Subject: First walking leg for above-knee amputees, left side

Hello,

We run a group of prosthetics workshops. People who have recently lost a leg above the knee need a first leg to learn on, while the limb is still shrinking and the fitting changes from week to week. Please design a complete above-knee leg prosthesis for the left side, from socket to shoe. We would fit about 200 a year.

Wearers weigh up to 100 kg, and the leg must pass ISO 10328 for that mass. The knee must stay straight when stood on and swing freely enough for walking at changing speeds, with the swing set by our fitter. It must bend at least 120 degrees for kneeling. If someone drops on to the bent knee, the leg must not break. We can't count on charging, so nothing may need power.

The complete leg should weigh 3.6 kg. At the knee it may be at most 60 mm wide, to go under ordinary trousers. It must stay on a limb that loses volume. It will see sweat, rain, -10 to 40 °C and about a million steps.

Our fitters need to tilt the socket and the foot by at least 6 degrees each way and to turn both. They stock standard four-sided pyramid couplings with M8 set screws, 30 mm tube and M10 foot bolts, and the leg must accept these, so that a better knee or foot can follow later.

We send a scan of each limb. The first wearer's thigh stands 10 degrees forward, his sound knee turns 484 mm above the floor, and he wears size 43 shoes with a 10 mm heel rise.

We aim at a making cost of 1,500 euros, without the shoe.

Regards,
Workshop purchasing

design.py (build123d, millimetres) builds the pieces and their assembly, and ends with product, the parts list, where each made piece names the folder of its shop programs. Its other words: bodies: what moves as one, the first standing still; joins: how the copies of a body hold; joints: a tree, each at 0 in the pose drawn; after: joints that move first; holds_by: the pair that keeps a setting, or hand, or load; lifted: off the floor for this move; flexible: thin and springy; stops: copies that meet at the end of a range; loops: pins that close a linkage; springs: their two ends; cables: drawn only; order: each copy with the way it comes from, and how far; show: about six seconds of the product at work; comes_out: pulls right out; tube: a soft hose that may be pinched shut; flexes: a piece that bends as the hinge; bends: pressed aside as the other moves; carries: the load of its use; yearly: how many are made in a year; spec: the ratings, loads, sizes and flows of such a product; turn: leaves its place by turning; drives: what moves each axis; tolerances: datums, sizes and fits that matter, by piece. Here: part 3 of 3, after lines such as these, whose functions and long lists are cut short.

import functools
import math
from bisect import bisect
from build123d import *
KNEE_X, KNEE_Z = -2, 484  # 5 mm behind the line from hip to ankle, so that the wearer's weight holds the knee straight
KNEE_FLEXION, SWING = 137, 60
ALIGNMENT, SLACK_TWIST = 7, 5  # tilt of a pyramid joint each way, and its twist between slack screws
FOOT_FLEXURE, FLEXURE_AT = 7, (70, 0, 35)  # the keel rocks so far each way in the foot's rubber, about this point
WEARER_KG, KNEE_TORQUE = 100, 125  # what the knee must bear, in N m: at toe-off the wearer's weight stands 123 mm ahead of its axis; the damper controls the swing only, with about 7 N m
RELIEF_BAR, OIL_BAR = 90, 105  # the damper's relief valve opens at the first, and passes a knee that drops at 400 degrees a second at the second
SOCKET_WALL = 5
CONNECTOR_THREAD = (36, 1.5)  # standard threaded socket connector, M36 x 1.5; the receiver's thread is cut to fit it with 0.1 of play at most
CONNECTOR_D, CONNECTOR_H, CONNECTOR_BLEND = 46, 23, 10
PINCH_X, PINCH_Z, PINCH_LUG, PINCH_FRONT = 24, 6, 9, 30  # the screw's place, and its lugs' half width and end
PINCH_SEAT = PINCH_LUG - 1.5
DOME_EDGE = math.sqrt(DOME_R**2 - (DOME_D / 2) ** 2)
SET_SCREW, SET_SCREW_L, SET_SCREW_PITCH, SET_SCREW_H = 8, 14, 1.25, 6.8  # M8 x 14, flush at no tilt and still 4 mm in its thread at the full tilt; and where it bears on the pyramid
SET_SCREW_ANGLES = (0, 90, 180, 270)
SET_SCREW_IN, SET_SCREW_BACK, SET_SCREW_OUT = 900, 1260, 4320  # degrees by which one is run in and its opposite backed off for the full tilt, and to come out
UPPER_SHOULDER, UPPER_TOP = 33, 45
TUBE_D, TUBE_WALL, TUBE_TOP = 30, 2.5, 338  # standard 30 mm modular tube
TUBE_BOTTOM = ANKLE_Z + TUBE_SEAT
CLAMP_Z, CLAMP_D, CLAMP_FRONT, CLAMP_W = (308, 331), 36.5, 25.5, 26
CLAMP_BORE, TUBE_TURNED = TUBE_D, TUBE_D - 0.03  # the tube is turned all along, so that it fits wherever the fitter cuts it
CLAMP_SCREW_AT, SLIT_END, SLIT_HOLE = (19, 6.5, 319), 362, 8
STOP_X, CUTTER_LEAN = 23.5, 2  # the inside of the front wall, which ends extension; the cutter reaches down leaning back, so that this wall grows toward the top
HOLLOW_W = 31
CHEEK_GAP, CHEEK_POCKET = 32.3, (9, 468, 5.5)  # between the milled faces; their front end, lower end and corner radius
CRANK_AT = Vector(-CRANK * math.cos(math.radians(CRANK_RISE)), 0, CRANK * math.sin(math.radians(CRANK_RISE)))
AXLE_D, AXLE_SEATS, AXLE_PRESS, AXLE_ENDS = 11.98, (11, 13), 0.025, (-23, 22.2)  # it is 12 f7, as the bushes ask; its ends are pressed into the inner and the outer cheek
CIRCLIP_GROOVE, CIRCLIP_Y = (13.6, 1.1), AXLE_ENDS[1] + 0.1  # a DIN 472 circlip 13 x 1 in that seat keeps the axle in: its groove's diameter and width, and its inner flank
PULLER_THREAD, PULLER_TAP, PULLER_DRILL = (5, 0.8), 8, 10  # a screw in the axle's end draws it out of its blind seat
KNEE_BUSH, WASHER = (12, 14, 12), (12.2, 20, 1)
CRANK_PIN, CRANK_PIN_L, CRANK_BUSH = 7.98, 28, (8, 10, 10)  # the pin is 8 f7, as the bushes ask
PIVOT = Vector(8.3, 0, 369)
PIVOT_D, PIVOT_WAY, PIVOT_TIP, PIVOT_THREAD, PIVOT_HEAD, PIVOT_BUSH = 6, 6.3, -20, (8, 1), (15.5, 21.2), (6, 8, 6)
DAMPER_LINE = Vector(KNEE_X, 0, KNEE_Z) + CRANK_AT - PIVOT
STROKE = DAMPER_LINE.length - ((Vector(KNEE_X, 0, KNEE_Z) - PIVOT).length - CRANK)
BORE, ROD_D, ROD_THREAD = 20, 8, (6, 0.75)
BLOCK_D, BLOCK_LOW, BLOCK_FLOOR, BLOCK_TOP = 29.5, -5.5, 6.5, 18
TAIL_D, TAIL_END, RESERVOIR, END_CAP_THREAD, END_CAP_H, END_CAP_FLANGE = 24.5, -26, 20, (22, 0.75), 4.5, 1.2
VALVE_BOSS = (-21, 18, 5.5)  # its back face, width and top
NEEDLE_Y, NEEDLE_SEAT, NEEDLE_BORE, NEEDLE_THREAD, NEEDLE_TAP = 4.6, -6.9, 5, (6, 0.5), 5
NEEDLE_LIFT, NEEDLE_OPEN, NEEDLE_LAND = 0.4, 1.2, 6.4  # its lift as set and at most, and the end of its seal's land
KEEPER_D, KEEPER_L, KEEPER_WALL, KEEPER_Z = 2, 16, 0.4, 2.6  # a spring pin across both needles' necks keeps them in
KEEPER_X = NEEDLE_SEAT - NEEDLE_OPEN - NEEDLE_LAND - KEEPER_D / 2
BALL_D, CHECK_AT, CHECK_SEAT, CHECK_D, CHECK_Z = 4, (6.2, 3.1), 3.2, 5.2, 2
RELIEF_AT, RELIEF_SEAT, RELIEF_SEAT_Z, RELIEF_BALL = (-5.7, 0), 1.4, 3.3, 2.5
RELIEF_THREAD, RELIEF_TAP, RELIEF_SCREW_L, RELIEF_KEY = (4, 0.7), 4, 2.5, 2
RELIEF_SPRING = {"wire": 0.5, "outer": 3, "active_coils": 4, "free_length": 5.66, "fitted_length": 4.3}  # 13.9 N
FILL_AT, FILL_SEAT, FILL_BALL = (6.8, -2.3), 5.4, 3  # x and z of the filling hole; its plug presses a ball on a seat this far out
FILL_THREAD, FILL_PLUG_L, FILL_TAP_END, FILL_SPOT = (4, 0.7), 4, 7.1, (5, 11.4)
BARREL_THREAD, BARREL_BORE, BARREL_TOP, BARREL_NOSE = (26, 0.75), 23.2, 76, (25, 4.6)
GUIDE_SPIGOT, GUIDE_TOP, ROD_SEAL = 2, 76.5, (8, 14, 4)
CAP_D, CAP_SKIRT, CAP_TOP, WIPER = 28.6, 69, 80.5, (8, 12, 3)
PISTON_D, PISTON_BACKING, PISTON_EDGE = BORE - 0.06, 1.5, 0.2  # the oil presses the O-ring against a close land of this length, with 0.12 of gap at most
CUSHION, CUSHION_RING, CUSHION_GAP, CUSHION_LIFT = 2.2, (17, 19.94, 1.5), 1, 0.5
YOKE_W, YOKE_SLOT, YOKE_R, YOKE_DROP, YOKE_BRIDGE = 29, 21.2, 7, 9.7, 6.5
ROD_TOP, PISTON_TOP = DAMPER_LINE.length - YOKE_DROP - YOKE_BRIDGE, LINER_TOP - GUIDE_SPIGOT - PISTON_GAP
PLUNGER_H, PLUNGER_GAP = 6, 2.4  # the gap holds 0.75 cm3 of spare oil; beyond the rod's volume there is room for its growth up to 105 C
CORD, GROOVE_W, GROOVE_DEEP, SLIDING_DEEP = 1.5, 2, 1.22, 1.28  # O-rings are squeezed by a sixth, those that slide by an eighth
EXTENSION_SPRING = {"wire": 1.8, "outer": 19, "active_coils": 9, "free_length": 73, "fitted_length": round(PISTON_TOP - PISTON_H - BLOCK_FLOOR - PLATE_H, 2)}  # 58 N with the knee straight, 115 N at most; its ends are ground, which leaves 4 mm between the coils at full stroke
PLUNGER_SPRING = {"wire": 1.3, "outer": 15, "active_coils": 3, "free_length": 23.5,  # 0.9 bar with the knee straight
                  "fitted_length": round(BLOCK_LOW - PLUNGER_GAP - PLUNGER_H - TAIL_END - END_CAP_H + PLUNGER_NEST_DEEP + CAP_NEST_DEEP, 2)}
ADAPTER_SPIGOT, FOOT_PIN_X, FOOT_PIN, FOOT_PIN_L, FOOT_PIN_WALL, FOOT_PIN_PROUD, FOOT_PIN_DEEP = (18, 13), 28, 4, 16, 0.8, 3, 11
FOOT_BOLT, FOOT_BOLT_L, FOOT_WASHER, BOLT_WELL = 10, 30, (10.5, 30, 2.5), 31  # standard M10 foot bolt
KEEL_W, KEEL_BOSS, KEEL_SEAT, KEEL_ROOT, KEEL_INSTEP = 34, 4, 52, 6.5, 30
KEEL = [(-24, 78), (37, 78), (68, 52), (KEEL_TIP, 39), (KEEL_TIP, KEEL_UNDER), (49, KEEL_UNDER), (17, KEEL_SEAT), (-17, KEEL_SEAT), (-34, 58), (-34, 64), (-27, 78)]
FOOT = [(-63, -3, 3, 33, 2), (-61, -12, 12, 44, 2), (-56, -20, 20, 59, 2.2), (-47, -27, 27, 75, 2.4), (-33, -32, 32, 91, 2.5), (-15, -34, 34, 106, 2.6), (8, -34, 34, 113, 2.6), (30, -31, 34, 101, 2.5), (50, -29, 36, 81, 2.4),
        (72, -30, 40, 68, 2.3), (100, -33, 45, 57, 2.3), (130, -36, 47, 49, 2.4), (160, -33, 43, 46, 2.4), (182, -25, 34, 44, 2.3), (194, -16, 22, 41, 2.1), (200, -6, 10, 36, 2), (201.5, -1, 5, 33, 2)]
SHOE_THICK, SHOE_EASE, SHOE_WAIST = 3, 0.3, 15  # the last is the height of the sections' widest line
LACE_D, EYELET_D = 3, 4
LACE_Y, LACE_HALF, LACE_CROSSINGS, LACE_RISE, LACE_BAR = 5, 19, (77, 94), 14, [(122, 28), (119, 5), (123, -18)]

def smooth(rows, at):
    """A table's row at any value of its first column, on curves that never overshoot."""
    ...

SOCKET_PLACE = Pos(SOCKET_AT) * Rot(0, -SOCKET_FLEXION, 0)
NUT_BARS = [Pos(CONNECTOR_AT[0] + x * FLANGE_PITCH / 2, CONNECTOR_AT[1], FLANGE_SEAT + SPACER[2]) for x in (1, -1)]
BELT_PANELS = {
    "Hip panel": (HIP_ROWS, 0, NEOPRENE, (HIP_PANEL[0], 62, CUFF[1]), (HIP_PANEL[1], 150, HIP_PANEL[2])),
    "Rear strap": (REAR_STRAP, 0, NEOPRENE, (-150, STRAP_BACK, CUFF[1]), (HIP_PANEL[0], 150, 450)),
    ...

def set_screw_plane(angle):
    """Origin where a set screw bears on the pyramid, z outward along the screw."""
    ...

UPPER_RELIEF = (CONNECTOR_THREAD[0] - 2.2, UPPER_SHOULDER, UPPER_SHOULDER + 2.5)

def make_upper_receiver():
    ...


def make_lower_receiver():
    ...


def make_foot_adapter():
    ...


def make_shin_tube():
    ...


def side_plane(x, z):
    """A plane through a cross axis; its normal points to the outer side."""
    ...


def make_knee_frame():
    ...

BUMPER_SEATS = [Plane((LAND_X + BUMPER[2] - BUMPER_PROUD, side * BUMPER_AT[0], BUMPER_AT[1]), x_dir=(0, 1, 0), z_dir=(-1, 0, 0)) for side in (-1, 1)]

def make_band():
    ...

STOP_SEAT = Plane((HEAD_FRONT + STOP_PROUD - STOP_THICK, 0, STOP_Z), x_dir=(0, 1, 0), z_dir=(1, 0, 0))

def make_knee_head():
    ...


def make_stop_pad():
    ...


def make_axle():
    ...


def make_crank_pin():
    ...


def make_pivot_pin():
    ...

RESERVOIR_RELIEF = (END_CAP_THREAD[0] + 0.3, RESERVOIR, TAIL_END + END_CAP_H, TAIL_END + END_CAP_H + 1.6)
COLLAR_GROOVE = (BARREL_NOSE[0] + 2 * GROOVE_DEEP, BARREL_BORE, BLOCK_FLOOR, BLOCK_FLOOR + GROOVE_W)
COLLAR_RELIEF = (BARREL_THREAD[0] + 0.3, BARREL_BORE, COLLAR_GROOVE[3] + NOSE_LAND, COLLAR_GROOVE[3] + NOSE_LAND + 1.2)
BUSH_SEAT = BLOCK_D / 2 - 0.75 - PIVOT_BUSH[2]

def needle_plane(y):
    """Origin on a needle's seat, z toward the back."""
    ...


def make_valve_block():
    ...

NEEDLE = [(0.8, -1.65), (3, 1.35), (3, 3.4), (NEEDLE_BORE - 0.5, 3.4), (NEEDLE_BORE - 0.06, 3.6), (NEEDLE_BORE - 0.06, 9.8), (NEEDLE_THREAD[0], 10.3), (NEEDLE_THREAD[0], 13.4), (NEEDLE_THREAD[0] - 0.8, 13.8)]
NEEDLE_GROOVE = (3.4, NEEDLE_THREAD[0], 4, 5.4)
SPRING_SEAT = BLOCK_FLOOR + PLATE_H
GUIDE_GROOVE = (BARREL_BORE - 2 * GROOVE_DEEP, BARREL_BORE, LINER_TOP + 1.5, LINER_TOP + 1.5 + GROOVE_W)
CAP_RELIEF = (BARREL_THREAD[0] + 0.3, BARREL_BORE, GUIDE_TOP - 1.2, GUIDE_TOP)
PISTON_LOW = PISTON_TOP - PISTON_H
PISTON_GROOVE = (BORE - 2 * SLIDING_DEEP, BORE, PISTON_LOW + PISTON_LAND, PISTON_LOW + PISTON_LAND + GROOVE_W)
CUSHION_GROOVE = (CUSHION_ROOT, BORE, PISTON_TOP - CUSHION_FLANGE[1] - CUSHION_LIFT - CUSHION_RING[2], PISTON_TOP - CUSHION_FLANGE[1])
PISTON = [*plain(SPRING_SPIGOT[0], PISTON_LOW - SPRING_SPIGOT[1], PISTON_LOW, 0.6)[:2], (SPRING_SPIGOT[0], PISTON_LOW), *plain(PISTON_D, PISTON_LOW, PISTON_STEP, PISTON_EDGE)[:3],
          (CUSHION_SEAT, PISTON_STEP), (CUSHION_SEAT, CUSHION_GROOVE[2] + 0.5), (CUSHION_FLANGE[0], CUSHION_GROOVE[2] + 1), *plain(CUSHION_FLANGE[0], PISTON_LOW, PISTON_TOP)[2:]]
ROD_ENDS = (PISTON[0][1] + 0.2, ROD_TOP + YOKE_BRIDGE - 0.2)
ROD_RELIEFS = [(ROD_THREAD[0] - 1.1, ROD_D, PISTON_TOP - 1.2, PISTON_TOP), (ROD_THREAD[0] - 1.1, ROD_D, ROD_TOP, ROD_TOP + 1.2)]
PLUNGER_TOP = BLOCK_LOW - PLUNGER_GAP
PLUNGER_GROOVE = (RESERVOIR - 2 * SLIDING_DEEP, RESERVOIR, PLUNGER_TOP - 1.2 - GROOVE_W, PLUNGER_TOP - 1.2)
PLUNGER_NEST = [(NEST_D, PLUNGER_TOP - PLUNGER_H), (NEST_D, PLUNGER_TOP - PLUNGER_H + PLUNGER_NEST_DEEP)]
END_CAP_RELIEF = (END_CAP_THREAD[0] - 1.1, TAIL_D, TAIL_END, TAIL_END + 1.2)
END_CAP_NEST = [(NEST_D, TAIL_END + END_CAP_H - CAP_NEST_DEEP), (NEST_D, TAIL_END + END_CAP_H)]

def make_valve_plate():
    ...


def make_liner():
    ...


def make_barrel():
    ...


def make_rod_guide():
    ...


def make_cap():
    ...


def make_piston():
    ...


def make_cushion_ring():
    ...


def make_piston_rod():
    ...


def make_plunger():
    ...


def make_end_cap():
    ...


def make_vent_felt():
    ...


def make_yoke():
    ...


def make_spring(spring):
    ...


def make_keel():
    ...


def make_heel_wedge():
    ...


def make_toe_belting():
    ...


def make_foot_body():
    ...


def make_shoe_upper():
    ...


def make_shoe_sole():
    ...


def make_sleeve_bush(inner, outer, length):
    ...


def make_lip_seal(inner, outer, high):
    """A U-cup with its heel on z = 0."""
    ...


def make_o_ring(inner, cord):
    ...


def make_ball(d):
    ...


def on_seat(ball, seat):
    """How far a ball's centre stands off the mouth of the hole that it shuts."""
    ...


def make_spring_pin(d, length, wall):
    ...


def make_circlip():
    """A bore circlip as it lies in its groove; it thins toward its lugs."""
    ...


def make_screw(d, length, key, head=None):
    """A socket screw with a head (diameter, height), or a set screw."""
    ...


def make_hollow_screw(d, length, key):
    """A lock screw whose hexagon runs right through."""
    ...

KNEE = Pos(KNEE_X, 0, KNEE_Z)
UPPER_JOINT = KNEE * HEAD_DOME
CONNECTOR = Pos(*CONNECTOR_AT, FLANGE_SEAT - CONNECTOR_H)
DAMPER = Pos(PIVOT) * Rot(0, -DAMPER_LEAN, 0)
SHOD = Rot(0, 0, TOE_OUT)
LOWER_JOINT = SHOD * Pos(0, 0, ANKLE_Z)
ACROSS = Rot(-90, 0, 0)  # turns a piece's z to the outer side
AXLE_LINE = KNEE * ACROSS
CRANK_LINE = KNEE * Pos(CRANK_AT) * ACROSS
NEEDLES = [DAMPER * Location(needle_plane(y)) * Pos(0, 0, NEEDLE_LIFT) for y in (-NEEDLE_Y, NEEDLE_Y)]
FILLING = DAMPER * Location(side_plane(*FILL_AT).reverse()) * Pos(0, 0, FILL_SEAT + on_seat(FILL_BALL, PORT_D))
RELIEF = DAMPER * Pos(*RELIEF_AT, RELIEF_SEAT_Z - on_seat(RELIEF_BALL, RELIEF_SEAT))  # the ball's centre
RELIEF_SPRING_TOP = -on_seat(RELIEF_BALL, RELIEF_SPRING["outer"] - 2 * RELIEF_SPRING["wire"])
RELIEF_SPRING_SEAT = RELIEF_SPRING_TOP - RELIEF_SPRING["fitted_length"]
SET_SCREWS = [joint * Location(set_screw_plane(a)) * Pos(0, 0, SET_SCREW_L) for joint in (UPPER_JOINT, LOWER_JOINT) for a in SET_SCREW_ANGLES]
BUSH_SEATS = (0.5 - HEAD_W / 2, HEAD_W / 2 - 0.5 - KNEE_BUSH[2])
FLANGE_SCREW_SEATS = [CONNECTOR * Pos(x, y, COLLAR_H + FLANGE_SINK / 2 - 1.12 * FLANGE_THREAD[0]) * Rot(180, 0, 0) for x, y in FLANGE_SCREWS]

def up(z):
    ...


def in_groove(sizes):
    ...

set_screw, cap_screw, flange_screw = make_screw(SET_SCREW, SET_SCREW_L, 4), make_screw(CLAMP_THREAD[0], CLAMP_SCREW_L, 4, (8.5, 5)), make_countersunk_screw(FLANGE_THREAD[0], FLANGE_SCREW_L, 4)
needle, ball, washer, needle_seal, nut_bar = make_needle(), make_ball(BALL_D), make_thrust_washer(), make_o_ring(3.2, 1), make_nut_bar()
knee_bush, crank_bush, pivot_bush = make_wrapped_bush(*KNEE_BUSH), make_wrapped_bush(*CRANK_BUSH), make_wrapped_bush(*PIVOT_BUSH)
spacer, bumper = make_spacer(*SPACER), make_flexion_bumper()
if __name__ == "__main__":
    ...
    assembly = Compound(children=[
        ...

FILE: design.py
        *[place * nut_bar for place in NUT_BARS],  # Nut bar
        *[place * flange_screw for place in FLANGE_SCREW_SEATS],  # Flange screw
        CONNECTOR * Pos(PINCH_X, PINCH_SEAT, PINCH_Z) * ACROSS * cap_screw,  # Clamp screw-1
        UPPER_JOINT * make_upper_receiver(),  # Upper receiver-1
        *[place * set_screw for place in SET_SCREWS],  # Set screw
        KNEE * make_knee_head(),  # Knee head-1
        KNEE * Location(STOP_SEAT) * make_stop_pad(),  # Stop pad-1
        *[AXLE_LINE * up(y) * knee_bush for y in BUSH_SEATS],  # Knee bush
        *[AXLE_LINE * up(y) * washer for y in (-CHEEK_GAP / 2, CHEEK_GAP / 2 - WASHER[2])],  # Thrust washer
        AXLE_LINE * make_axle(),  # Axle-1
        AXLE_LINE * up(CIRCLIP_Y) * make_circlip(),  # Axle circlip-1
        *[CRANK_LINE * up(y) * crank_bush for y in (-0.1 - CRANK_BUSH[2], 0.1)],  # Crank bush
        CRANK_LINE * make_crank_pin(),  # Crank pin-1
        make_knee_frame(),  # Knee frame-1
        *[Location(seat) * bumper for seat in BUMPER_SEATS],  # Flexion bumper
        Pos(CLAMP_SCREW_AT) * ACROSS * cap_screw,  # Clamp screw-2
        up(CLAMP_Z[0]) * make_band(),  # Band-1
        Pos(PIVOT) * ACROSS * make_pivot_pin(),  # Pivot pin-1
        DAMPER * make_valve_block(),  # Valve block-1
        *[DAMPER * Rot(turn, 0, 0) * up(BUSH_SEAT) * pivot_bush for turn in (90, -90)],  # Pivot bush
        *[place * needle for place in NEEDLES],  # Needle
        *[place * in_groove(NEEDLE_GROOVE) * needle_seal for place in NEEDLES],  # Needle seal
        *[DAMPER * Pos(CHECK_AT[0], y, CHECK_Z + on_seat(BALL_D, CHECK_SEAT)) * ball for y in (-CHECK_AT[1], CHECK_AT[1])],  # Check ball
        DAMPER * Pos(KEEPER_X, 0, KEEPER_Z) * ACROSS * make_spring_pin(KEEPER_D, KEEPER_L, KEEPER_WALL),  # Keeper pin-1
        RELIEF * make_ball(RELIEF_BALL),  # Relief ball-1
        RELIEF * up(RELIEF_SPRING_SEAT) * make_spring(RELIEF_SPRING),  # Relief spring-1
        RELIEF * up(RELIEF_SPRING_SEAT - RELIEF_SCREW_L) * make_hollow_screw(RELIEF_THREAD[0], RELIEF_SCREW_L, RELIEF_KEY),  # Relief screw-1
        FILLING * make_ball(FILL_BALL),  # Fill ball-1
        FILLING * up(FILL_BALL / 2 + FILL_PLUG_L) * make_screw(FILL_THREAD[0], FILL_PLUG_L, 2),  # Fill plug-1
        DAMPER * make_valve_plate(),  # Valve plate-1
        DAMPER * make_liner(),  # Liner-1
        DAMPER * make_barrel(),  # Barrel-1
        DAMPER * in_groove(COLLAR_GROOVE) * make_o_ring(24.5, CORD),  # Barrel seal-1
        DAMPER * make_rod_guide(),  # Rod guide-1
        DAMPER * in_groove(GUIDE_GROOVE) * make_o_ring(20, CORD),  # Guide seal-1
        DAMPER * up(GUIDE_TOP) * Rot(180, 0, 0) * make_lip_seal(*ROD_SEAL),  # Rod seal-1
        DAMPER * make_cap(),  # Barrel cap-1
        DAMPER * up(CAP_TOP - WIPER[2]) * make_lip_seal(*WIPER),  # Wiper-1
        DAMPER * up(SPRING_SEAT) * make_spring(EXTENSION_SPRING),  # Extension spring-1
        DAMPER * make_piston(),  # Piston-1
        DAMPER * in_groove(PISTON_GROOVE) * make_o_ring(17, CORD),  # Piston seal-1
        DAMPER * up(CUSHION_GROOVE[2]) * make_cushion_ring(),  # Cushion ring-1
        DAMPER * make_piston_rod(),  # Piston rod-1
        DAMPER * up(DAMPER_LINE.length) * make_yoke(),  # Yoke-1
        DAMPER * make_plunger(),  # Plunger-1
        DAMPER * in_groove(PLUNGER_GROOVE) * make_o_ring(17, CORD),  # Plunger seal-1
        DAMPER * up(END_CAP_NEST[0][1]) * make_spring(PLUNGER_SPRING),  # Plunger spring-1
        DAMPER * make_end_cap(),  # End cap-1
        DAMPER * up(END_CAP_NEST[0][1]) * make_vent_felt(),  # Vent felt-1
        up(TUBE_BOTTOM) * make_shin_tube(),  # Shin tube-1
        LOWER_JOINT * make_lower_receiver(),  # Lower receiver-1
        LOWER_JOINT * make_foot_adapter(),  # Foot adapter-1
        LOWER_JOINT * Pos(FOOT_PIN_X, 0, DOME_EDGE + FOOT_PIN_PROUD - FOOT_PIN_L / 2) * make_spring_pin(FOOT_PIN, FOOT_PIN_L, FOOT_PIN_WALL),  # Foot pin-1
        SHOD * make_keel(),  # Keel-1
        SHOD * make_toe_belting(),  # Toe belting-1
        SHOD * make_heel_wedge(),  # Heel wedge-1
        SHOD * make_foot_body(),  # Foot body-1
        SHOD * up(KEEL_SEAT - FOOT_WASHER[2]) * make_sleeve_bush(*FOOT_WASHER),  # Foot washer-1
        SHOD * up(KEEL_SEAT - FOOT_WASHER[2]) * Rot(180, 0, 0) * make_screw(FOOT_BOLT, FOOT_BOLT_L, 8, (16, 10)),  # Foot bolt-1
        SHOD * make_shoe_upper(),  # Shoe upper-1
        SHOD * make_shoe_sole(),  # Shoe sole-1
    ])


# ================================================================ the product
def point(place, *local):
    return list((place * Pos(*local or (0, 0, 0))).position)


def direction(place, *local):
    return [a - b for a, b in zip(point(place, *local or (0, 0, 1)), point(place))]


def thread(male, size, start, end, plane=Plane.XY):
    return {"male": male, "d": size[0], "pitch": size[1], "from": point(Location(plane), 0, 0, start), "to": point(Location(plane), 0, 0, end)}


def made(name, material, finish, *threads):
    return {name: {"folder": name.lower().replace(" ", "_"), "material": material, "finish": finish, **({"threads": list(threads)} if threads else {})}}


def bought(name, what, material, finish, grams):
    return {name: {"bought": what, "material": material, "finish": finish, "grams": grams}}


def copies(name, *numbers):
    return [f"{name}-{n}" for n in numbers]


def ones(*names):
    return [f"{name}-1" for name in names]


def lace(*points):
    """A run of the shoe's lace through points on the foot."""
    at = [Vector(point(SHOD, *p)) for p in points]
    return {"d": LACE_D, "finish": "black fabric", "through": [["shoe", list(p), list((at[min(k + 1, len(at) - 1)] - at[max(k - 1, 0)]).normalized())] for k, p in enumerate(at)]}


def on_shoe(x, y, lift=0):
    """A point of the lace that lies on the shoe's upper."""
    right, left, top, fullness = smooth(FOOT, x)
    out = SHOE_EASE + SHOE_THICK + LACE_D / 2 + 0.3 + lift
    across = abs(y - (left + right) / 2) / ((left - right) / 2 + out)
    return x, y, SHOE_WAIST + (top - SHOE_WAIST + out * math.hypot(1, smooth(FOOT, x + 1)[2] - top)) * (1 - across**fullness) ** (1 / fullness)


ALLOY, STAINLESS, BRONZE = "aluminium 7075-T6", "stainless steel 303", "phosphor bronze"
STRONG = "stainless steel 420"
BLACK, BEIGE, BRIGHT = "#1c1c20 fabric", "#d9b98f plastic", "stainless steel"
SCREW_THREAD = (SET_SCREW, SET_SCREW_PITCH)
SET_SCREW_THREADS = [thread(False, SCREW_THREAD, 5.8, 13.9, set_screw_plane(a)) for a in SET_SCREW_ANGLES]
BELT = ["Belt cuff", "Cuff hem", "Cuff band", "Cuff binding", "Cuff seam", *BELT_PANELS, "Waist band", "Loop tape"]
CLOSURE = {"Hook patch": ("hook tape, nylon, sew-on, 50 mm wide, cut to length", 1), "Loop tape": ("loop tape, nylon, sew-on, 50 mm wide, cut to length", 2)}
RIM_PADS = {"Inner rim pad": 3, "Outer rim pad": 8}
SCREW_JOINTS = [f"{joint} screw {side}" for joint in ("socket", "ankle") for side in ("front", "outer", "back", "inner")]
FORWARD, OUTWARD, UPWARD, BACKWARD, INWARD, DOWNWARD = [1, 0, 0], [0, 1, 0], [0, 0, 1], [-1, 0, 0], [0, -1, 0], [0, 0, -1]
ALONG_DAMPER, AGAINST_DAMPER, SOCKET_AXIS = direction(DAMPER), direction(DAMPER, 0, 0, -1), direction(SOCKET_PLACE)
KNOT = on_shoe(70, LACE_Y, 3)
NEEDLE_JOINTS = ("flexion needle", "extension needle")
NEEDLE_SHUT, NEEDLE_WIDE = (360 * (lift - NEEDLE_LIFT) / NEEDLE_THREAD[1] for lift in (0, NEEDLE_OPEN))


def put(names, source=None, travel=None, **more):
    return {"put": [names] if isinstance(names, str) else names, **({"from": source, "travel": travel} if source else {}), **more}


def bent(angle):
    """The knee at an angle, with the plunger where the rod's oil drives it."""
    pin = Vector(point(KNEE * Rot(0, -angle, 0), *CRANK_AT))
    return {"knee": angle, "reservoir": round((DAMPER_LINE.length - (pin - PIVOT).length) * (ROD_D / RESERVOIR) ** 2, 2)}


def backed_off(joint):
    return {name: SET_SCREW_BACK for name in SCREW_JOINTS if name.startswith(joint)}


def screw_travel(screw):
    """A set screw comes right out, and runs in once the other three are backed off and the pyramid is tilted away from it."""
    joint, _, side = screw.split()
    along = side in ("front", "back")
    if joint == "ankle" and along:  # these run in as far, but clear the foot's plate on their way out only with the joint straight: that is the range given
        return {"range": [0, SET_SCREW_OUT]}
    angle = ALIGNMENT * (1 if side in ("front", "outer") else -1) * (1 if joint == "socket" else -1)
    others = {name: turn for name, turn in backed_off(joint).items() if name != screw}
    return {"range": [-SET_SCREW_IN, SET_SCREW_OUT], "after": {**others, f"{joint} alignment.{'tilt' if along else 'lean'}": angle}}


product = {
    "name": "Above-knee leg prosthesis",
    "yearly": 200,
    "pieces": {
        **made("Socket", "PA12", "#d98c78 plastic"),
        **{name: {"bought": "padded edge profile, U section for a 5 mm wall, cut to length", "material": "foam", "finish": BEIGE, "grams": grams} for name, grams in RIM_PADS.items()},
        **bought("Wing rim pad", "foam strip 1.2 x 20, cut to length", "foam", BEIGE, 1),
        **{key: piece for name in BELT if name not in CLOSURE for key, piece in made(name, "fabric", BLACK).items()},
        **{name: {"bought": what, "material": "fabric", "finish": "#2a2a30 fabric", "grams": grams} for name, (what, grams) in CLOSURE.items()},
        **bought("Wrap", "glass-fibre casting tape 75 mm x 3.6 m, wound wet", "resin-coated glass fibre", "#ccd1a6 plastic", 150),
        **made("Connector", ALLOY, "anodised aluminium", thread(False, CONNECTOR_THREAD, 0, CONNECTOR_H)),
        **made("Nut bar", "stainless steel 304", BRIGHT),
        **bought("Spacer", "aluminium round spacer M6 x 10, plain, outside 12", "aluminium", "plain aluminium", 2.19),
        "Flange screw": {"bought": "ISO10642 M6x25", "finish": BRIGHT},
        "Clamp screw": {"bought": "ISO4762 M5x16", "finish": BRIGHT},
        **made("Upper receiver", STRONG, BRIGHT, thread(True, CONNECTOR_THREAD, UPPER_RELIEF[2], UPPER_TOP), *SET_SCREW_THREADS),
        "Set screw": {"bought": "ISO4026 M8x14", "finish": "zinc steel"},
        **made("Knee head", STRONG, BRIGHT),
        **made("Stop pad", "TPU", "black rubber"),  # polyurethane of 60 Shore D
        **bought("Knee bush", "wrapped composite bush 12 x 14 x 12", "mild steel strip with sintered bronze and PTFE lining", "tin-plated steel", 3.68),
        **made("Thrust washer", "acetal (POM)", "black plastic"),
        **made("Axle", STRONG, BRIGHT, thread(False, PULLER_THREAD, AXLE_ENDS[1] - PULLER_TAP, AXLE_ENDS[1])),
        "Axle circlip": {"bought": "bore circlip DIN 472 13 x 1, groove 13.6 x 1.1", "material": "spring steel", "finish": "blackened spring steel", "grams": 0.448, "flexible": True},
        **bought("Crank bush", "wrapped composite bush 8 x 10 x 10", "mild steel strip with sintered bronze and PTFE lining", "tin-plated steel", 2.12),
        **made("Crank pin", STRONG, BRIGHT),
        # milled from solid: in so thick a block the alloy yields at about 440 MPa, and the standard's proof load asks 230 of it
        **made("Knee frame", ALLOY, "#242b50 paint", thread(False, PIVOT_THREAD, HOLLOW_W / 2, 22, side_plane(PIVOT.X, PIVOT.Z))),
        **made("Flexion bumper", "TPU", "black rubber"),
        **bought("Band", "white adhesive tape 23 mm, wound", "PVC", "#d9dcd6 plastic", 1.5),
        **made("Pivot pin", STRONG, BRIGHT, thread(True, PIVOT_THREAD, *PIVOT_HEAD)),
        **made("Valve block", ALLOY, "#5d5f5c hard anodised aluminium", thread(False, BARREL_THREAD, COLLAR_RELIEF[3], BLOCK_TOP), thread(False, END_CAP_THREAD, TAIL_END, RESERVOIR_RELIEF[2]),
               *(thread(False, NEEDLE_THREAD, NEEDLE_SEAT - VALVE_BOSS[0] - NEEDLE_TAP, NEEDLE_SEAT - VALVE_BOSS[0], needle_plane(y)) for y in (-NEEDLE_Y, NEEDLE_Y))),
        **bought("Pivot bush", "wrapped composite bush 6 x 8 x 6", "mild steel strip with sintered bronze and PTFE lining", "tin-plated steel", 1),
        **made("Needle", STAINLESS, BRIGHT, thread(True, NEEDLE_THREAD, NEEDLE[6][1], NEEDLE[-1][1])),
        "Needle seal": {"bought": "ORING 3.2x1", "material": "rubber NBR"},
        "Keeper pin": {"bought": "slotted spring pin ISO 8752 2 x 16, heavy duty, 2.82 kN", "material": "spring steel", "finish": "oiled spring steel", "grams": 0.236, "flexible": True},
        "Check ball": {"bought": "BALL 4"},
        "Relief ball": {"bought": "BALL 2.5"},
        **made("Relief spring", "spring steel", "steel"),
        "Relief screw": {"bought": "hollow lock screw M4 x 2.5, hexagon 2 right through", "material": "stainless steel", "finish": BRIGHT, "grams": 0.15, "threads": [thread(True, RELIEF_THREAD, 0, RELIEF_SCREW_L)]},
        "Fill ball": {"bought": "BALL 3"},
        "Fill plug": {"bought": "ISO4026 M4x4", "finish": BRIGHT},
        **made("Valve plate", STAINLESS, BRIGHT),
        **made("Liner", "stainless steel 304", BRIGHT),
        **made("Barrel", ALLOY, "anodised aluminium", thread(True, BARREL_THREAD, BLOCK_FLOOR + BARREL_NOSE[1], BLOCK_TOP + 1), thread(True, BARREL_THREAD, CAP_SKIRT - 1, BARREL_TOP)),
        "Barrel seal": {"bought": "ORING 24.5x1.5", "material": "rubber NBR"},
        **made("Rod guide", BRONZE, "bronze"),
        "Guide seal": {"bought": "ORING 20x1.5", "material": "rubber NBR"},
        **bought("Rod seal", "hydraulic rod seal 8 x 14 x 4, polyurethane u-cup, 400 bar", "polyurethane 93 shore a", "blue", 0.4),
        **made("Barrel cap", "aluminium 6061-T6", "#6fa3d2 anodised aluminium", thread(False, BARREL_THREAD, CAP_SKIRT, CAP_RELIEF[2])),
        **bought("Wiper", "lip seal G 8 x 12 x 3, nitrile on a steel ring", "rubber NBR", "black rubber", 0.4),
        **made("Extension spring", "spring steel", "steel"),
        **made("Piston", BRONZE, "bronze", thread(False, ROD_THREAD, PISTON[0][1], PISTON_TOP)),
        "Piston seal": {"bought": "ORING 17x1.5", "material": "rubber NBR"},
        "Cushion ring": {**made("Cushion ring", "acetal (POM)", "white plastic")["Cushion ring"], "flexible": True},  # it is sprung open to go on the piston
        **made("Piston rod", "alloy steel 42CrMo4", "chrome", thread(True, ROD_THREAD, ROD_ENDS[0], ROD_RELIEFS[0][2]), thread(True, ROD_THREAD, ROD_RELIEFS[1][3], ROD_ENDS[1])),
        **made("Yoke", STRONG, BRIGHT, thread(False, ROD_THREAD, -YOKE_DROP - YOKE_BRIDGE, -YOKE_DROP)),
        **made("Plunger", BRONZE, "bronze"),  # it grows less than its bore, so heat can't close its play
        "Plunger seal": {"bought": "ORING 17x1.5", "material": "rubber NBR"},
        **made("Plunger spring", "spring steel", "steel"),
        **made("End cap", ALLOY, "anodised aluminium", thread(True, END_CAP_THREAD, END_CAP_RELIEF[3], TAIL_END + END_CAP_H)),
        **made("Vent felt", "felt", "white felt"),
        **made("Shin tube", "aluminium 6061-T6", "#9a9d9b anodised aluminium"),
        **made("Lower receiver", STRONG, BRIGHT, *SET_SCREW_THREADS),
        **made("Foot adapter", STRONG, BRIGHT),
        "Foot pin": {"bought": "slotted spring pin ISO 8752 4 x 16, heavy duty, 11.24 kN", "material": "spring steel", "finish": "oiled spring steel", "grams": 0.95, "flexible": True},
        **made("Keel", "phenolic laminate", "#8a5a30 plastic"),
        **made("Toe belting", "fabric", "#9b8560 fabric"),  # rubber-bound cotton duck of three plies
        **made("Heel wedge", "foam", "white foam"),  # soft, to cushion the heel strike
        **made("Foot body", "rubber", "#e3b184 rubber"),
        **bought("Foot washer", "large or penny washer ISO7093 M10, 30 x 2.5, zinc steel", "mild steel", "zinc steel", 12.17),
        "Foot bolt": {"bought": "ISO4762 M10x30", "finish": "zinc steel"},
        **bought("Shoe upper", "laced shoe, left, size 43", "fabric", "#1f1e20 fabric", 90),
        **bought("Shoe sole", "laced shoe, left, size 43", "foam", "#333234 rubber", 170),
    },
    "bodies": {
        "knee head": [*ones("Knee head", "Stop pad"), *copies("Knee bush", 1, 2), *copies("Crank bush", 1, 2)],
        "upper receiver": ones("Upper receiver"),
        "thigh": [*ones("Socket", *RIM_PADS, "Wing rim pad", *BELT, "Wrap", "Connector", "Clamp screw"), *copies("Nut bar", 1, 2), *copies("Spacer", 1, 2, 3, 4), *copies("Flange screw", 1, 2, 3, 4)],
        **{name: [f"Set screw-{k}"] for k, name in enumerate(SCREW_JOINTS, 1)},
        "shin": [*ones("Knee frame", "Axle", "Axle circlip", "Pivot pin", "Band"), "Clamp screw-2", *copies("Thrust washer", 1, 2), *copies("Flexion bumper", 1, 2)],
        # the check balls lift 1.3 mm off their seats with the oil and the relief ball 0.1, and the 19 cm3 of ISO VG 10 that fill the damper are not drawn
        "cylinder": [*ones("Valve block", "Keeper pin", "Fill ball", "Fill plug", "Valve plate", "Liner", "Barrel", "Barrel seal", "Rod guide", "Guide seal", "Rod seal", "Barrel cap", "Wiper", "End cap", "Extension spring", "Plunger spring"),
                     *ones("Relief ball", "Relief spring", "Relief screw", "Vent felt"), *copies("Pivot bush", 1, 2), *copies("Check ball", 1, 2)],
        "rod": ones("Piston rod", "Piston", "Piston seal", "Yoke", "Crank pin"),
        "cushion ring": ones("Cushion ring"),
        "plunger": ones("Plunger", "Plunger seal"),
        "flexion needle": ones("Needle", "Needle seal"),
        "extension needle": ["Needle-2", "Needle seal-2"],
        "tube": ones("Shin tube", "Lower receiver"),
        "foot": ones("Foot adapter", "Foot pin", "Keel", "Toe belting", "Heel wedge", "Foot body", "Foot washer", "Foot bolt"),
        "shoe": ones("Shoe upper", "Shoe sole"),
    },
    "joins": [
        *([pad, "Socket-1", "glue"] for pad in ones(*RIM_PADS)), ["Wing rim pad-1", "Inner rim pad-1", "glue"],
        ["Belt cuff-1", "Socket-1", "press"],  # the cuff is stretched over the socket, and the belt's pull wedges it further up the taper
        *([piece, "Belt cuff-1", "sew"] for piece in ones("Cuff hem", "Cuff band", "Cuff binding", "Cuff seam", "Hip panel", "Rear strap", "Front strap", "Groin strap")),
        *([*ones(f"{strap} binding", f"{strap} strap"), "sew"] for strap in ("Rear", "Front", "Groin")),
        *([*ones(a, b), "sew"] for a, b in (("Rear strap", "Hip panel"), ("Hip panel", "Front strap"), ("Front strap", "Groin strap"))),  # one band runs over the hip
        ["Hook patch-1", "Rear strap-1", "sew"], ["Waist band-1", "Groin strap-1", "sew"], ["Loop tape-1", "Waist band-1", "sew"],
        *([piece, "Socket-1", "glue"] for piece in ("Connector-1", *copies("Nut bar", 1, 2))),  # they are bedded in epoxy, and the screws are tightened while it is wet
        *(["Wrap-1", piece, "glue"] for piece in ones("Socket", "Connector")),  # the tape's own resin cures on them
        *([piece, "Knee head-1", "press"] for piece in (*copies("Knee bush", 1, 2), *copies("Crank bush", 1, 2))),
        ["Stop pad-1", "Knee head-1", "press"], *([bumper, "Knee frame-1", "press"] for bumper in copies("Flexion bumper", 1, 2)),
        ["Axle-1", "Knee frame-1", "press"],
        ["Crank pin-1", "Yoke-1", "press"],
        ["Band-1", "Knee frame-1", "glue"],
        *([bush, "Valve block-1", "press"] for bush in copies("Pivot bush", 1, 2)),
        ["Wiper-1", "Barrel cap-1", "press"], ["Keeper pin-1", "Valve block-1", "press"], ["Vent felt-1", "End cap-1", "glue"],
        ["Shin tube-1", "Lower receiver-1", "glue"],
        ["Foot pin-1", "Foot adapter-1", "press"],
        ["Heel wedge-1", "Keel-1", "glue"], ["Foot body-1", "Keel-1", "overmould"], ["Heel wedge-1", "Foot body-1", "glue"],
        ["Toe belting-1", "Keel-1", "glue"], ["Foot body-1", "Toe belting-1", "overmould"],
    ],
    # Set screws are tightened to 15 N m, the M5 clamp screws and the flange's screws to 5 and the foot bolt to 30; these, the relief screw, the fill plug, the pivot pin, the rod's ends, the barrel and both caps get thread lock.
    "joints": [
        {"name": "socket rotation", "type": "screw", "on": "upper receiver", "moves": "thigh", "at": point(UPPER_JOINT), "axis": UPWARD, "pitch": CONNECTOR_THREAD[1], "range": [-240, 2700], "comes_out": True,
         "holds_by": ["Connector-1", "Upper receiver-1"], "lifted": True},
        {"name": "socket alignment", "type": "ball", "on": "knee head", "moves": "upper receiver", "at": point(UPPER_JOINT), "axis": UPWARD, "range": {"tilt": [-ALIGNMENT, ALIGNMENT], "lean": [-ALIGNMENT, ALIGNMENT], "turn": [-SLACK_TWIST, SLACK_TWIST]},
         "after": backed_off("socket"), "holds_by": ["Set screw-1", "Knee head-1"], "lifted": True},

        {"name": "knee", "type": "hinge", "on": "knee head", "moves": "shin", "at": point(KNEE), "axis": OUTWARD, "range": [0, KNEE_FLEXION], "holds_by": "load", "lifted": True},
        {"name": "damper swing", "type": "hinge", "on": "shin", "moves": "cylinder", "at": list(PIVOT), "axis": OUTWARD},  # it has no range of its own: the crank swings it from -1 to 13 degrees
        {"name": "damper stroke", "type": "slide", "on": "cylinder", "moves": "rod", "at": point(DAMPER, 0, 0, GUIDE_TOP), "axis": AGAINST_DAMPER, "range": [0, STROKE]},
        {"name": "cushion valve", "type": "slide", "on": "rod", "moves": "cushion ring", "at": point(DAMPER, 0, 0, CUSHION_GROOVE[2]), "axis": ALONG_DAMPER, "range": [0, CUSHION_LIFT], "holds_by": "load"},
        {"name": "reservoir", "type": "slide", "on": "cylinder", "moves": "plunger", "at": point(DAMPER, 0, 0, PLUNGER_TOP), "axis": AGAINST_DAMPER, "range": [-PLUNGER_GAP, PLUNGER_TOP - PLUNGER_H - TAIL_END - END_CAP_H], "holds_by": "load"},
        *({"name": name, "type": "screw", "on": "cylinder", "moves": name, "at": point(place), "axis": direction(place), "pitch": NEEDLE_THREAD[1], "range": [NEEDLE_SHUT, NEEDLE_WIDE], "holds_by": [f"Needle seal-{k}", "Valve block-1"]}
          for k, (name, place) in enumerate(zip(NEEDLE_JOINTS, NEEDLES), 1)),
        {"name": "tube clamp", "type": "hinge", "on": "shin", "moves": "tube", "at": [0, 0, TUBE_TOP], "axis": UPWARD, "holds_by": ["Knee frame-1", "Shin tube-1"]},
        {"name": "ankle alignment", "type": "ball", "on": "tube", "moves": "foot", "at": point(LOWER_JOINT), "axis": UPWARD, "range": {"tilt": [-ALIGNMENT, ALIGNMENT], "lean": [-ALIGNMENT, ALIGNMENT], "turn": [-SLACK_TWIST, SLACK_TWIST]},
         "after": backed_off("ankle"), "holds_by": ["Set screw-5", "Foot adapter-1"], "lifted": True},
        *({"name": name, "type": "screw", "on": "upper receiver" if k < 4 else "tube", "moves": name, "at": point(place), "axis": direction(place), "pitch": SET_SCREW_PITCH, **screw_travel(name),
           "comes_out": True, "lifted": True} for k, (name, place) in enumerate(zip(SCREW_JOINTS, SET_SCREWS))),
        {"name": "foot flexure", "type": "hinge", "on": "foot", "moves": "shoe", "at": point(SHOD, *FLEXURE_AT), "axis": direction(SHOD, 0, 1, 0), "range": [-FOOT_FLEXURE, FOOT_FLEXURE], "flexes": "Foot body-1", "lifted": True},
    ],
    "tolerances": {  # so that the axle is always tight in both cheeks, where it goes in with retaining compound, the clamp has little play to close, and the piston's O-ring no gap to flow into
        "Knee frame": {"features": [*({"at": [KNEE_X, side * (CHEEK_GAP / 2 + 3), KNEE_Z], "d": seat, "size": "H6"} for side, seat in zip((-1, 1), AXLE_SEATS)),
                                    {"at": [0, 0, CLAMP_Z[1]], "d": CLAMP_BORE, "size": "H6"}]},
        "Shin tube": {"features": [{"at": [0, 0, CLAMP_Z[1] - TUBE_BOTTOM], "d": TUBE_TURNED, "size": "h6"}]},
        "Valve block": {"features": [{"at": [0, 0, PLUNGER_TOP], "d": RESERVOIR, "size": "H8", "ra": 0.4}]},
        "Liner": {"features": [{"at": [0, 0, PISTON_LOW], "d": BORE, "size": "H7", "ra": 0.4}]},
        "Piston": {"features": [{"at": [0, 0, PISTON_GROOVE[3] + PISTON_BACKING / 2], "d": PISTON_D, "size": "h7"}]},
        "Axle": {"features": [{"at": [0, 0, side * (CHEEK_GAP / 2 + 3)], "d": seat + AXLE_PRESS, "size": "h5"} for side, seat in zip((-1, 1), AXLE_SEATS)]},
    },
    "drives": [],  # the wearer's hip swings the leg; it has no motor
    "loops": [{"between": ["rod", "knee head"], "at": point(CRANK_LINE), "axis": OUTWARD}],
    "stops": [{"joint": "knee", "at": 0, "between": ["Stop pad-1", "Knee frame-1"]}, {"joint": "knee", "at": KNEE_FLEXION, "between": ["Knee head-1", "Knee frame-1"]},
              *({"joint": name, "at": at, "between": [f"Needle-{k}", piece]} for k, name in enumerate(NEEDLE_JOINTS, 1) for at, piece in ((NEEDLE_SHUT, "Valve block-1"), (NEEDLE_WIDE, "Keeper pin-1")))],
    "bends": [[bumper, "Knee head-1"] for bumper in copies("Flexion bumper", 1, 2)],
    "springs": [
        {"copy": "Relief spring-1", "from": ["cylinder", point(RELIEF, 0, 0, RELIEF_SPRING_SEAT)], "to": ["cylinder", point(RELIEF, 0, 0, RELIEF_SPRING_TOP)]},
        {"copy": "Extension spring-1", "from": ["cylinder", point(DAMPER, 0, 0, SPRING_SEAT)], "to": ["rod", point(DAMPER, 0, 0, PISTON_LOW)]},
        {"copy": "Plunger spring-1", "from": ["cylinder", point(DAMPER, 0, 0, END_CAP_NEST[0][1])], "to": ["plunger", point(DAMPER, 0, 0, PLUNGER_NEST[1][1])]},
    ],
    # The leg is passive: it has no supply, board or sensor. The only cord is the shoe's lace.
    "cables": [
        *(lace(on_shoe(x, LACE_Y + side * LACE_HALF), on_shoe(x + LACE_RISE / 2, LACE_Y, 1.5 + 1.5 * side), on_shoe(x + LACE_RISE, LACE_Y - side * LACE_HALF)) for x in LACE_CROSSINGS for side in (1, -1)),
        lace(*(on_shoe(*at) for at in LACE_BAR)),
        lace(KNOT, on_shoe(60, -9, 2), on_shoe(48, -26, 2), on_shoe(57, -28, 2), on_shoe(67, -12, 2), KNOT),
        lace(KNOT, on_shoe(69, 17, 5), on_shoe(78, 28, 10), on_shoe(85, 24, 9), KNOT),
        lace(KNOT, on_shoe(79, -13, 2), on_shoe(85, -28, 1), (85, -40, 26), (82, -43, 3)),
        lace(KNOT, on_shoe(60, 16, 1), on_shoe(56, 30, 1), (56, 44, 34)),
    ],
    "order": [
        {"group": "foot", "steps": [
            put("Keel-1"), put("Toe belting-1", DOWNWARD, 5), put("Foot body-1", DOWNWARD, 90), put("Heel wedge-1", DOWNWARD, 40),  # the body is moulded round the keel, not pushed on
            {"group": "adapter", "steps": [put("Foot adapter-1"), put("Foot pin-1", UPWARD, 20)]}, put("@adapter", UPWARD, 20),
            put("Foot washer-1", DOWNWARD, 30), put("Foot bolt-1", DOWNWARD, 65),
            put(ones("Shoe sole", "Shoe upper"), in_place="tied")]},  # the shoe is pulled on in one piece, and then laced
        {"group": "damper", "steps": [
            put("Valve block-1"), put("Pivot bush-1", INWARD, 10), put("Pivot bush-2", OUTWARD, 10),
            put("Relief ball-1", AGAINST_DAMPER, 32), put("Relief spring-1", AGAINST_DAMPER, 30), put("Relief screw-1", AGAINST_DAMPER, 26),  # it is set against a test pump
            {"group": "plunger", "steps": [put("Plunger-1"), put("Plunger seal-1", ALONG_DAMPER, 5)]}, put("@plunger", AGAINST_DAMPER, 20),
            *(step for k, place in enumerate(NEEDLES, 1) for step in (
                {"group": f"needle {k}", "steps": [put(f"Needle-{k}"), put(f"Needle seal-{k}", direction(place, 0, 0, -1), 8)]}, put(f"@needle {k}", direction(place), 18))),
            put("Keeper pin-1", OUTWARD, 24), put(copies("Check ball", 1, 2), ALONG_DAMPER, 16), put("Valve plate-1", ALONG_DAMPER, 12), put("Barrel seal-1", ALONG_DAMPER, 12),
            put("Barrel-1", ALONG_DAMPER, 12), put("Extension spring-1", ALONG_DAMPER, 68),
            # cap, guide and liner go on the rod first; the piston follows through the liner's lower end, and is tightened against the yoke, so that nothing grips the chrome
            {"group": "rod", "steps": [
                put("Yoke-1"), put("Piston rod-1", AGAINST_DAMPER, 8),
                {"group": "cap", "steps": [put("Barrel cap-1"), put("Wiper-1", ALONG_DAMPER, 5)]}, put("@cap", AGAINST_DAMPER, 30),
                {"group": "guide", "steps": [put("Rod guide-1"), put("Guide seal-1", AGAINST_DAMPER, 7), put("Rod seal-1", ALONG_DAMPER, 6)]}, put("@guide", AGAINST_DAMPER, 26),
                put("Liner-1", AGAINST_DAMPER, 16),
                {"group": "piston", "steps": [put("Piston-1"), put("Piston seal-1", AGAINST_DAMPER, 7), put("Cushion ring-1", ALONG_DAMPER, 5)]}, put("@piston", AGAINST_DAMPER, 61)]},
            put("@rod", ALONG_DAMPER, 70),
            # the damper is filled under vacuum; a gauge through the open tail holds the plunger at its gap until ball and plug are in, and only then does its spring follow
            put("Fill ball-1", INWARD, 12), put("Fill plug-1", INWARD, 8), put("Plunger spring-1", AGAINST_DAMPER, 20),
            {"group": "end cap", "steps": [put("End cap-1"), put("Vent felt-1", ALONG_DAMPER, 6)]}, put("@end cap", AGAINST_DAMPER, 8)]},
        {"group": "head", "steps": [
            put("Knee head-1"), put("Stop pad-1", FORWARD, 6),
            put("Knee bush-1", INWARD, 14), put("Knee bush-2", OUTWARD, 14), put("Crank bush-1", INWARD, 12), put("Crank bush-2", OUTWARD, 12),
            put("@damper", direction(DAMPER, -1, 0, 0), 40), put("Crank pin-1", OUTWARD, 32)]},
        {"group": "knee", "steps": [
            put("Knee frame-1"), put(copies("Flexion bumper", 1, 2), BACKWARD, 10), put("@head", direction(Rot(0, -CUTTER_LEAN, 0)), 180), put(copies("Thrust washer", 1, 2), BACKWARD, 40),
            put("Pivot pin-1", OUTWARD, 46), put("Axle-1", OUTWARD, 52), put("Axle circlip-1", OUTWARD, 8)]},
        {"group": "socket", "steps": [
            put("Socket-1"), put(copies("Nut bar", 1, 2), OUTWARD, 90), put(copies("Spacer", 1, 2, 3, 4), DOWNWARD, 18),
            put("Connector-1", DOWNWARD, 10), put(copies("Flange screw", 1, 2, 3, 4), DOWNWARD, 28), put("Wrap-1", in_place="wound"),
            put("Upper receiver-1", DOWNWARD, 16), put("Clamp screw-1", OUTWARD, 20),
            *(put(pad, SOCKET_AXIS, 20) for pad in ones(*RIM_PADS, "Wing rim pad")),
            # the belt is sewn up first and then stretched over the socket as one
            put("Belt cuff-1", in_place="opened"), *(put(piece, in_place="wound") for piece in ones(*BELT[1:]))]},
        put("@foot"),
        {"group": "tube", "steps": [put("Lower receiver-1"), put("Shin tube-1", UPWARD, 30)]}, put("@tube", UPWARD, 22),
        *(put(f"Set screw-{k}", direction(SET_SCREWS[k - 1]), 18) for k in range(5, 9)),
        put("@knee", UPWARD, 34), put("Clamp screw-2", OUTWARD, 24), put("Band-1", in_place="wound"),
        put("@socket", UPWARD, 22),
        *(put(f"Set screw-{k}", direction(SET_SCREWS[k - 1]), 18) for k in range(1, 5)),
    ],
    "show": [
        {"move": {**backed_off("socket"), **backed_off("ankle")}, "seconds": 0.3},
        {"move": {"socket alignment.tilt": 6, "ankle alignment.tilt": 6, "tube clamp": 25, "socket rotation": -15}, "seconds": 0.4},
        {"move": {"socket alignment.tilt": 0, "ankle alignment.tilt": 0, "socket alignment.lean": 6, "ankle alignment.lean": -6, "tube clamp": -15, "socket rotation": 15}, "seconds": 0.5},
        {"move": {"socket alignment.lean": 0, "ankle alignment.lean": 0, "tube clamp": 0, "socket rotation": 0}, "seconds": 0.3},
        {"move": {name: 0 for name in SCREW_JOINTS}, "seconds": 0.3},
        *2 * [{"move": {"foot flexure": FOOT_FLEXURE - 2}, "seconds": 0.15}, {"move": {"foot flexure": 2 - FOOT_FLEXURE}, "seconds": 0.3},
              {"move": {**bent(SWING), "foot flexure": 0}, "seconds": 0.35}, {"move": bent(0), "seconds": 0.4}],
        {"move": bent(KNEE_FLEXION - 2), "seconds": 1.1}, {"move": bent(0), "seconds": 1},
    ],
    "carries": [{"on": ["Socket-1"], "newtons": 10 * WEARER_KG}],
    "spec": {
        "grams": 3600,
        "loads": [{"joint": "knee", "newton_metres": KNEE_TORQUE}, {"in": "Liner-1", "bar": OIL_BAR},
                  {"on": "Socket-1", "newtons": 10 * WEARER_KG, "way": DOWNWARD, "at": point(SOCKET_PLACE, 0, 0, SOCKET_WALL)},
                  {"on": "Keel-1", "newtons": 10 * WEARER_KG, "way": UPWARD, "at": point(SHOD, KEEL[4][0] - 10, 0, KEEL[4][1])}],  # the last is toe-off
        "flows": [{"of": "oil", "bar": RELIEF_BAR, "in": point(DAMPER, 0, 0, BLOCK_FLOOR + 15), "out": point(DAMPER, 0, 0, BLOCK_LOW - PLUNGER_GAP / 2),
                   "open": {"flexion needle": NEEDLE_WIDE}, "shut": {"flexion needle": NEEDLE_SHUT}}],
    },
}
